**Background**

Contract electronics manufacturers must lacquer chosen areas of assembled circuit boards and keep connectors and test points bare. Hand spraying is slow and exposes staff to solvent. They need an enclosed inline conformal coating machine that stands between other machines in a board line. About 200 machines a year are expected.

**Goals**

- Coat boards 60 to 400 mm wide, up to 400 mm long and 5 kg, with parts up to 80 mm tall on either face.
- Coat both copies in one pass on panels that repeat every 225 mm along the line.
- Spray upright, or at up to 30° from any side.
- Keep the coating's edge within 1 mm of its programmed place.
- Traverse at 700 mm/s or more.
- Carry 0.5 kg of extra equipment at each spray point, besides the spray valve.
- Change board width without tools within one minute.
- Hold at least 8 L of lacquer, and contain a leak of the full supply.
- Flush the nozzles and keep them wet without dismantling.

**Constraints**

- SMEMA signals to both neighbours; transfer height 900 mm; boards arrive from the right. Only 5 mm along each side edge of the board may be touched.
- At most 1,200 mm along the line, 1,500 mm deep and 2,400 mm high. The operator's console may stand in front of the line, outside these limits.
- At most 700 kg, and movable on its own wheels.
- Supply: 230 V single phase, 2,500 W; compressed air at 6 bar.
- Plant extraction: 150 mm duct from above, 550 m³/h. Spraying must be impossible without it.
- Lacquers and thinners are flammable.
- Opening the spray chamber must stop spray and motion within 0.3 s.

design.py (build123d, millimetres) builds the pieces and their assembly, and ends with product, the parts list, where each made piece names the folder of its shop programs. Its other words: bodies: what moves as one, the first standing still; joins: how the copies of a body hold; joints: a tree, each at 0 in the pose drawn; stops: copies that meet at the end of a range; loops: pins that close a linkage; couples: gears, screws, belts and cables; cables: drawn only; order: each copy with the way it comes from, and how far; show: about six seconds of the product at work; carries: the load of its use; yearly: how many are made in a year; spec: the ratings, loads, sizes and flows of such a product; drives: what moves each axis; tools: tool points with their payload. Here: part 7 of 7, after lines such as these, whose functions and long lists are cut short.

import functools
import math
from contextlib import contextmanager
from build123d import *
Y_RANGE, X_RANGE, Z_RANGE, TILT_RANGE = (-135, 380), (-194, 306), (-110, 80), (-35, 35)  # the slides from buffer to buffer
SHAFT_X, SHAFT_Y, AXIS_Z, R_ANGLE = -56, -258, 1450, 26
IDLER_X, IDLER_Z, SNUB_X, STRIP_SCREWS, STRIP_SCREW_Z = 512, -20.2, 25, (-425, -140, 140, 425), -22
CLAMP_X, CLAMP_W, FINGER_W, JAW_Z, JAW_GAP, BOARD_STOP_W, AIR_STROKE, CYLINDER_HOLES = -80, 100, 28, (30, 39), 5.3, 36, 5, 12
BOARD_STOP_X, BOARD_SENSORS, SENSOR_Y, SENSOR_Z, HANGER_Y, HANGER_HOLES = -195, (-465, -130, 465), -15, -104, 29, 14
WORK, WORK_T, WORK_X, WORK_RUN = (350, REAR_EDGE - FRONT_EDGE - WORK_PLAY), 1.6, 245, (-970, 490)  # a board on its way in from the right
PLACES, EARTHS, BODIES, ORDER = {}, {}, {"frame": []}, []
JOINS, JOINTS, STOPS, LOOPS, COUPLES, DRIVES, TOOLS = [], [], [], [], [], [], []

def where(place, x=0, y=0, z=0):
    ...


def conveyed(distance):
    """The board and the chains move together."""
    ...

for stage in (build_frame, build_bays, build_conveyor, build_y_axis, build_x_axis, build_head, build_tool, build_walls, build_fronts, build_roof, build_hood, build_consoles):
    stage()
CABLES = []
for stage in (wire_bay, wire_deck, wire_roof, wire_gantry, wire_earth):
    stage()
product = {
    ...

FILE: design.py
    "joins": JOINS,
    "joints": JOINTS,
    "stops": STOPS,
    "loops": LOOPS,
    "couples": COUPLES,
    "drives": DRIVES,
    "tools": TOOLS,
    # Rails
    #   230 V, 16 A: cord 3 x 1.5 through the floor gland > terminal block 1 > breaker with residual current trip > terminal block 2 > isolator and back
    #     (one armoured cable 5 x 1.5 under the deck, into the isolator's sealed housing) > filter > power supply and contactor 1
    #   230 V switched, 10 A: contactors 1 and 2 in series > terminal block 2 > the four servo drives (3 x 1.5)
    #   24 V, 20 A: power supply > fuse block > computer with monitor and pendant 3.1 A (fuse 5 A), interface board 1.5 A (4 A), fans 0.3 A (1 A), safety relay (8 A)
    #   24 V guarded, 0.6 A: board's interlock plug > instant contact of the safety relay > dump valve, clamp and stop valves, ultraviolet lamp
    #   24 V spray, 0.1 A: 24 V guarded > contact of the flow switch > the four head solenoids
    #   24 V switched, 6 A: delayed contact of the safety relay > both stepper drives, the tilt servo and the contactors' coils
    #   Earth: terminal block 1 > stud of the electrical plate > frame > straps to the fascia, the four doors and both tanks; walls and panels by their screws,
    #     hood by a strap; gantry and head each by a wire through the drag chains; the tool has only 24 V, and is bonded by its cable's screen
    # Motors: Y, X, Z and R each have a screened power cable 4 x 0.75 and an encoder cable to their own drive, with keyed plugs
    #   Y: servo drive 1, 2.8 A, held to 3.9 A peak, up the rear of the chamber        X: servo drive 2, 2.8 A, 8.4 A peak, through the Y chain
    #   Z: servo drive 3, 1.6 A, 4.8 A peak, through both chains; its brake (0.3 A, two more cores) hangs on the board's brake plug behind a delayed contact
    #   R: servo drive 4, 1 A, 3 A peak, through both chains
    #   tilt: built-in drive, 2 A, 4.5 A peak; one torsion cable 2 x 0.75 + CAN pair through both chains and the hollow shaft, which its M8 plug (10 across) passes
    #   transport: stepper drive 1, 3 A, through the left deck grommet        width: stepper drive 2, 3 A, through the right one
    # Sensors: home and limits of Y go to drive 1, those of X by the junction box to drive 2; the board's inputs take four buttons, three board sensors,
    #   three pressure switches and both width sensors (the rail homes on the rear one), and report the guarded and the spray rail
    # Outputs of the board that stay live: tower, white lamp, button lamps
    # SMEMA: an upstream and a downstream port, each with one input pair and one floating contact, and its own cable and gland
    # Stop, category 1: fascia button, pendant button, hood switch and flow switch lie in series on both channels of the safety relay; the fifth button resets it,
    #   through the contactors' mirror contacts. At once it drops the guarded and spray rails (valves shut, air and tanks vented, ultraviolet off) and gives
    #   the drives their quick stop (0.1 s from full speed); after 0.2 s it opens their safe torque off, the Z brake and both switched rails
    # Exhaust: the flow switch reads the Pitot probe (45 Pa at 550 m3/h), closes after 60 s over 25 Pa and opens at once below
    # Air, 0.6 MPa: floor gland > air unit > tanks with their safety valves, cylinders and the head's regulators (0.5 MPa opens the valves, 0.1 to 0.2 atomises) > manifold > valves
    # Fluid, in PTFE: coating tank or thinner tank > selector valve > one hose down the shaft > tee > both spray valves
    "cables": CABLES,
    "order": ORDER,
    "carries": [{"on": ["Wear strip-1", "Wear strip-2"], "newtons": 50}],
    "show": [
        {"move": {**{j["name"]: 90 for j in JOINTS if j["name"].endswith("latch")}, "X": 30, "Y": 40, "R": -R_ANGLE, "board stop": -AIR_STROKE, **conveyed(BOARD_STOP_X + (BOARD_STOP_W + WORK[0]) / 2 - WORK_X)}, "seconds": 0.5},
        {"move": {"Z": -70, "front clamp": WORK_T - JAW_GAP, "rear clamp": WORK_T - JAW_GAP}, "seconds": 0.3},
        {"move": {"Y": 370}, "seconds": 0.7},
        {"move": {"X": 120}, "seconds": 0.3},
        {"move": {"Y": 40}, "seconds": 0.7},
        {"move": {"X": -90, "Y": 200, "tilt": 35}, "seconds": 0.5},
        {"move": {"X": 0, "Z": Z_RANGE[0]}, "seconds": 0.4},
        {"move": {"X": 90, "Z": -70}, "seconds": 0.3},
        {"move": {"X": 180, "tilt": -35}, "seconds": 0.5},
        {"move": {"Z": 60, "tilt": 0, "Y": 100, "X": 56}, "seconds": 0.5},
        {"move": {"R": 180 - R_ANGLE, "front clamp": 0, "rear clamp": 0, "board stop": 0}, "seconds": 0.7},
        {"move": {"R": 0, "X": 0, "Y": 0, "Z": 0, **conveyed(-IDLER_X - WORK_X)}, "seconds": 1.1},
    ],
    "spec": {
        "grams": 560000,
        "volts": 230, "watts": 2500,
        "flows": [{"of": "air", "bar": 6, "in": where(PLACES["Straight fitting"][k], z=12), "out": where(PLACES["Elbow fitting"][3 * k], 0, 4, 7), "bore": 1.5} for k in range(2)],  # through the holders
        "mates": [["Console spine-1", "VESA 100"], ["End block-1", "NEMA 23"]],
    },
}
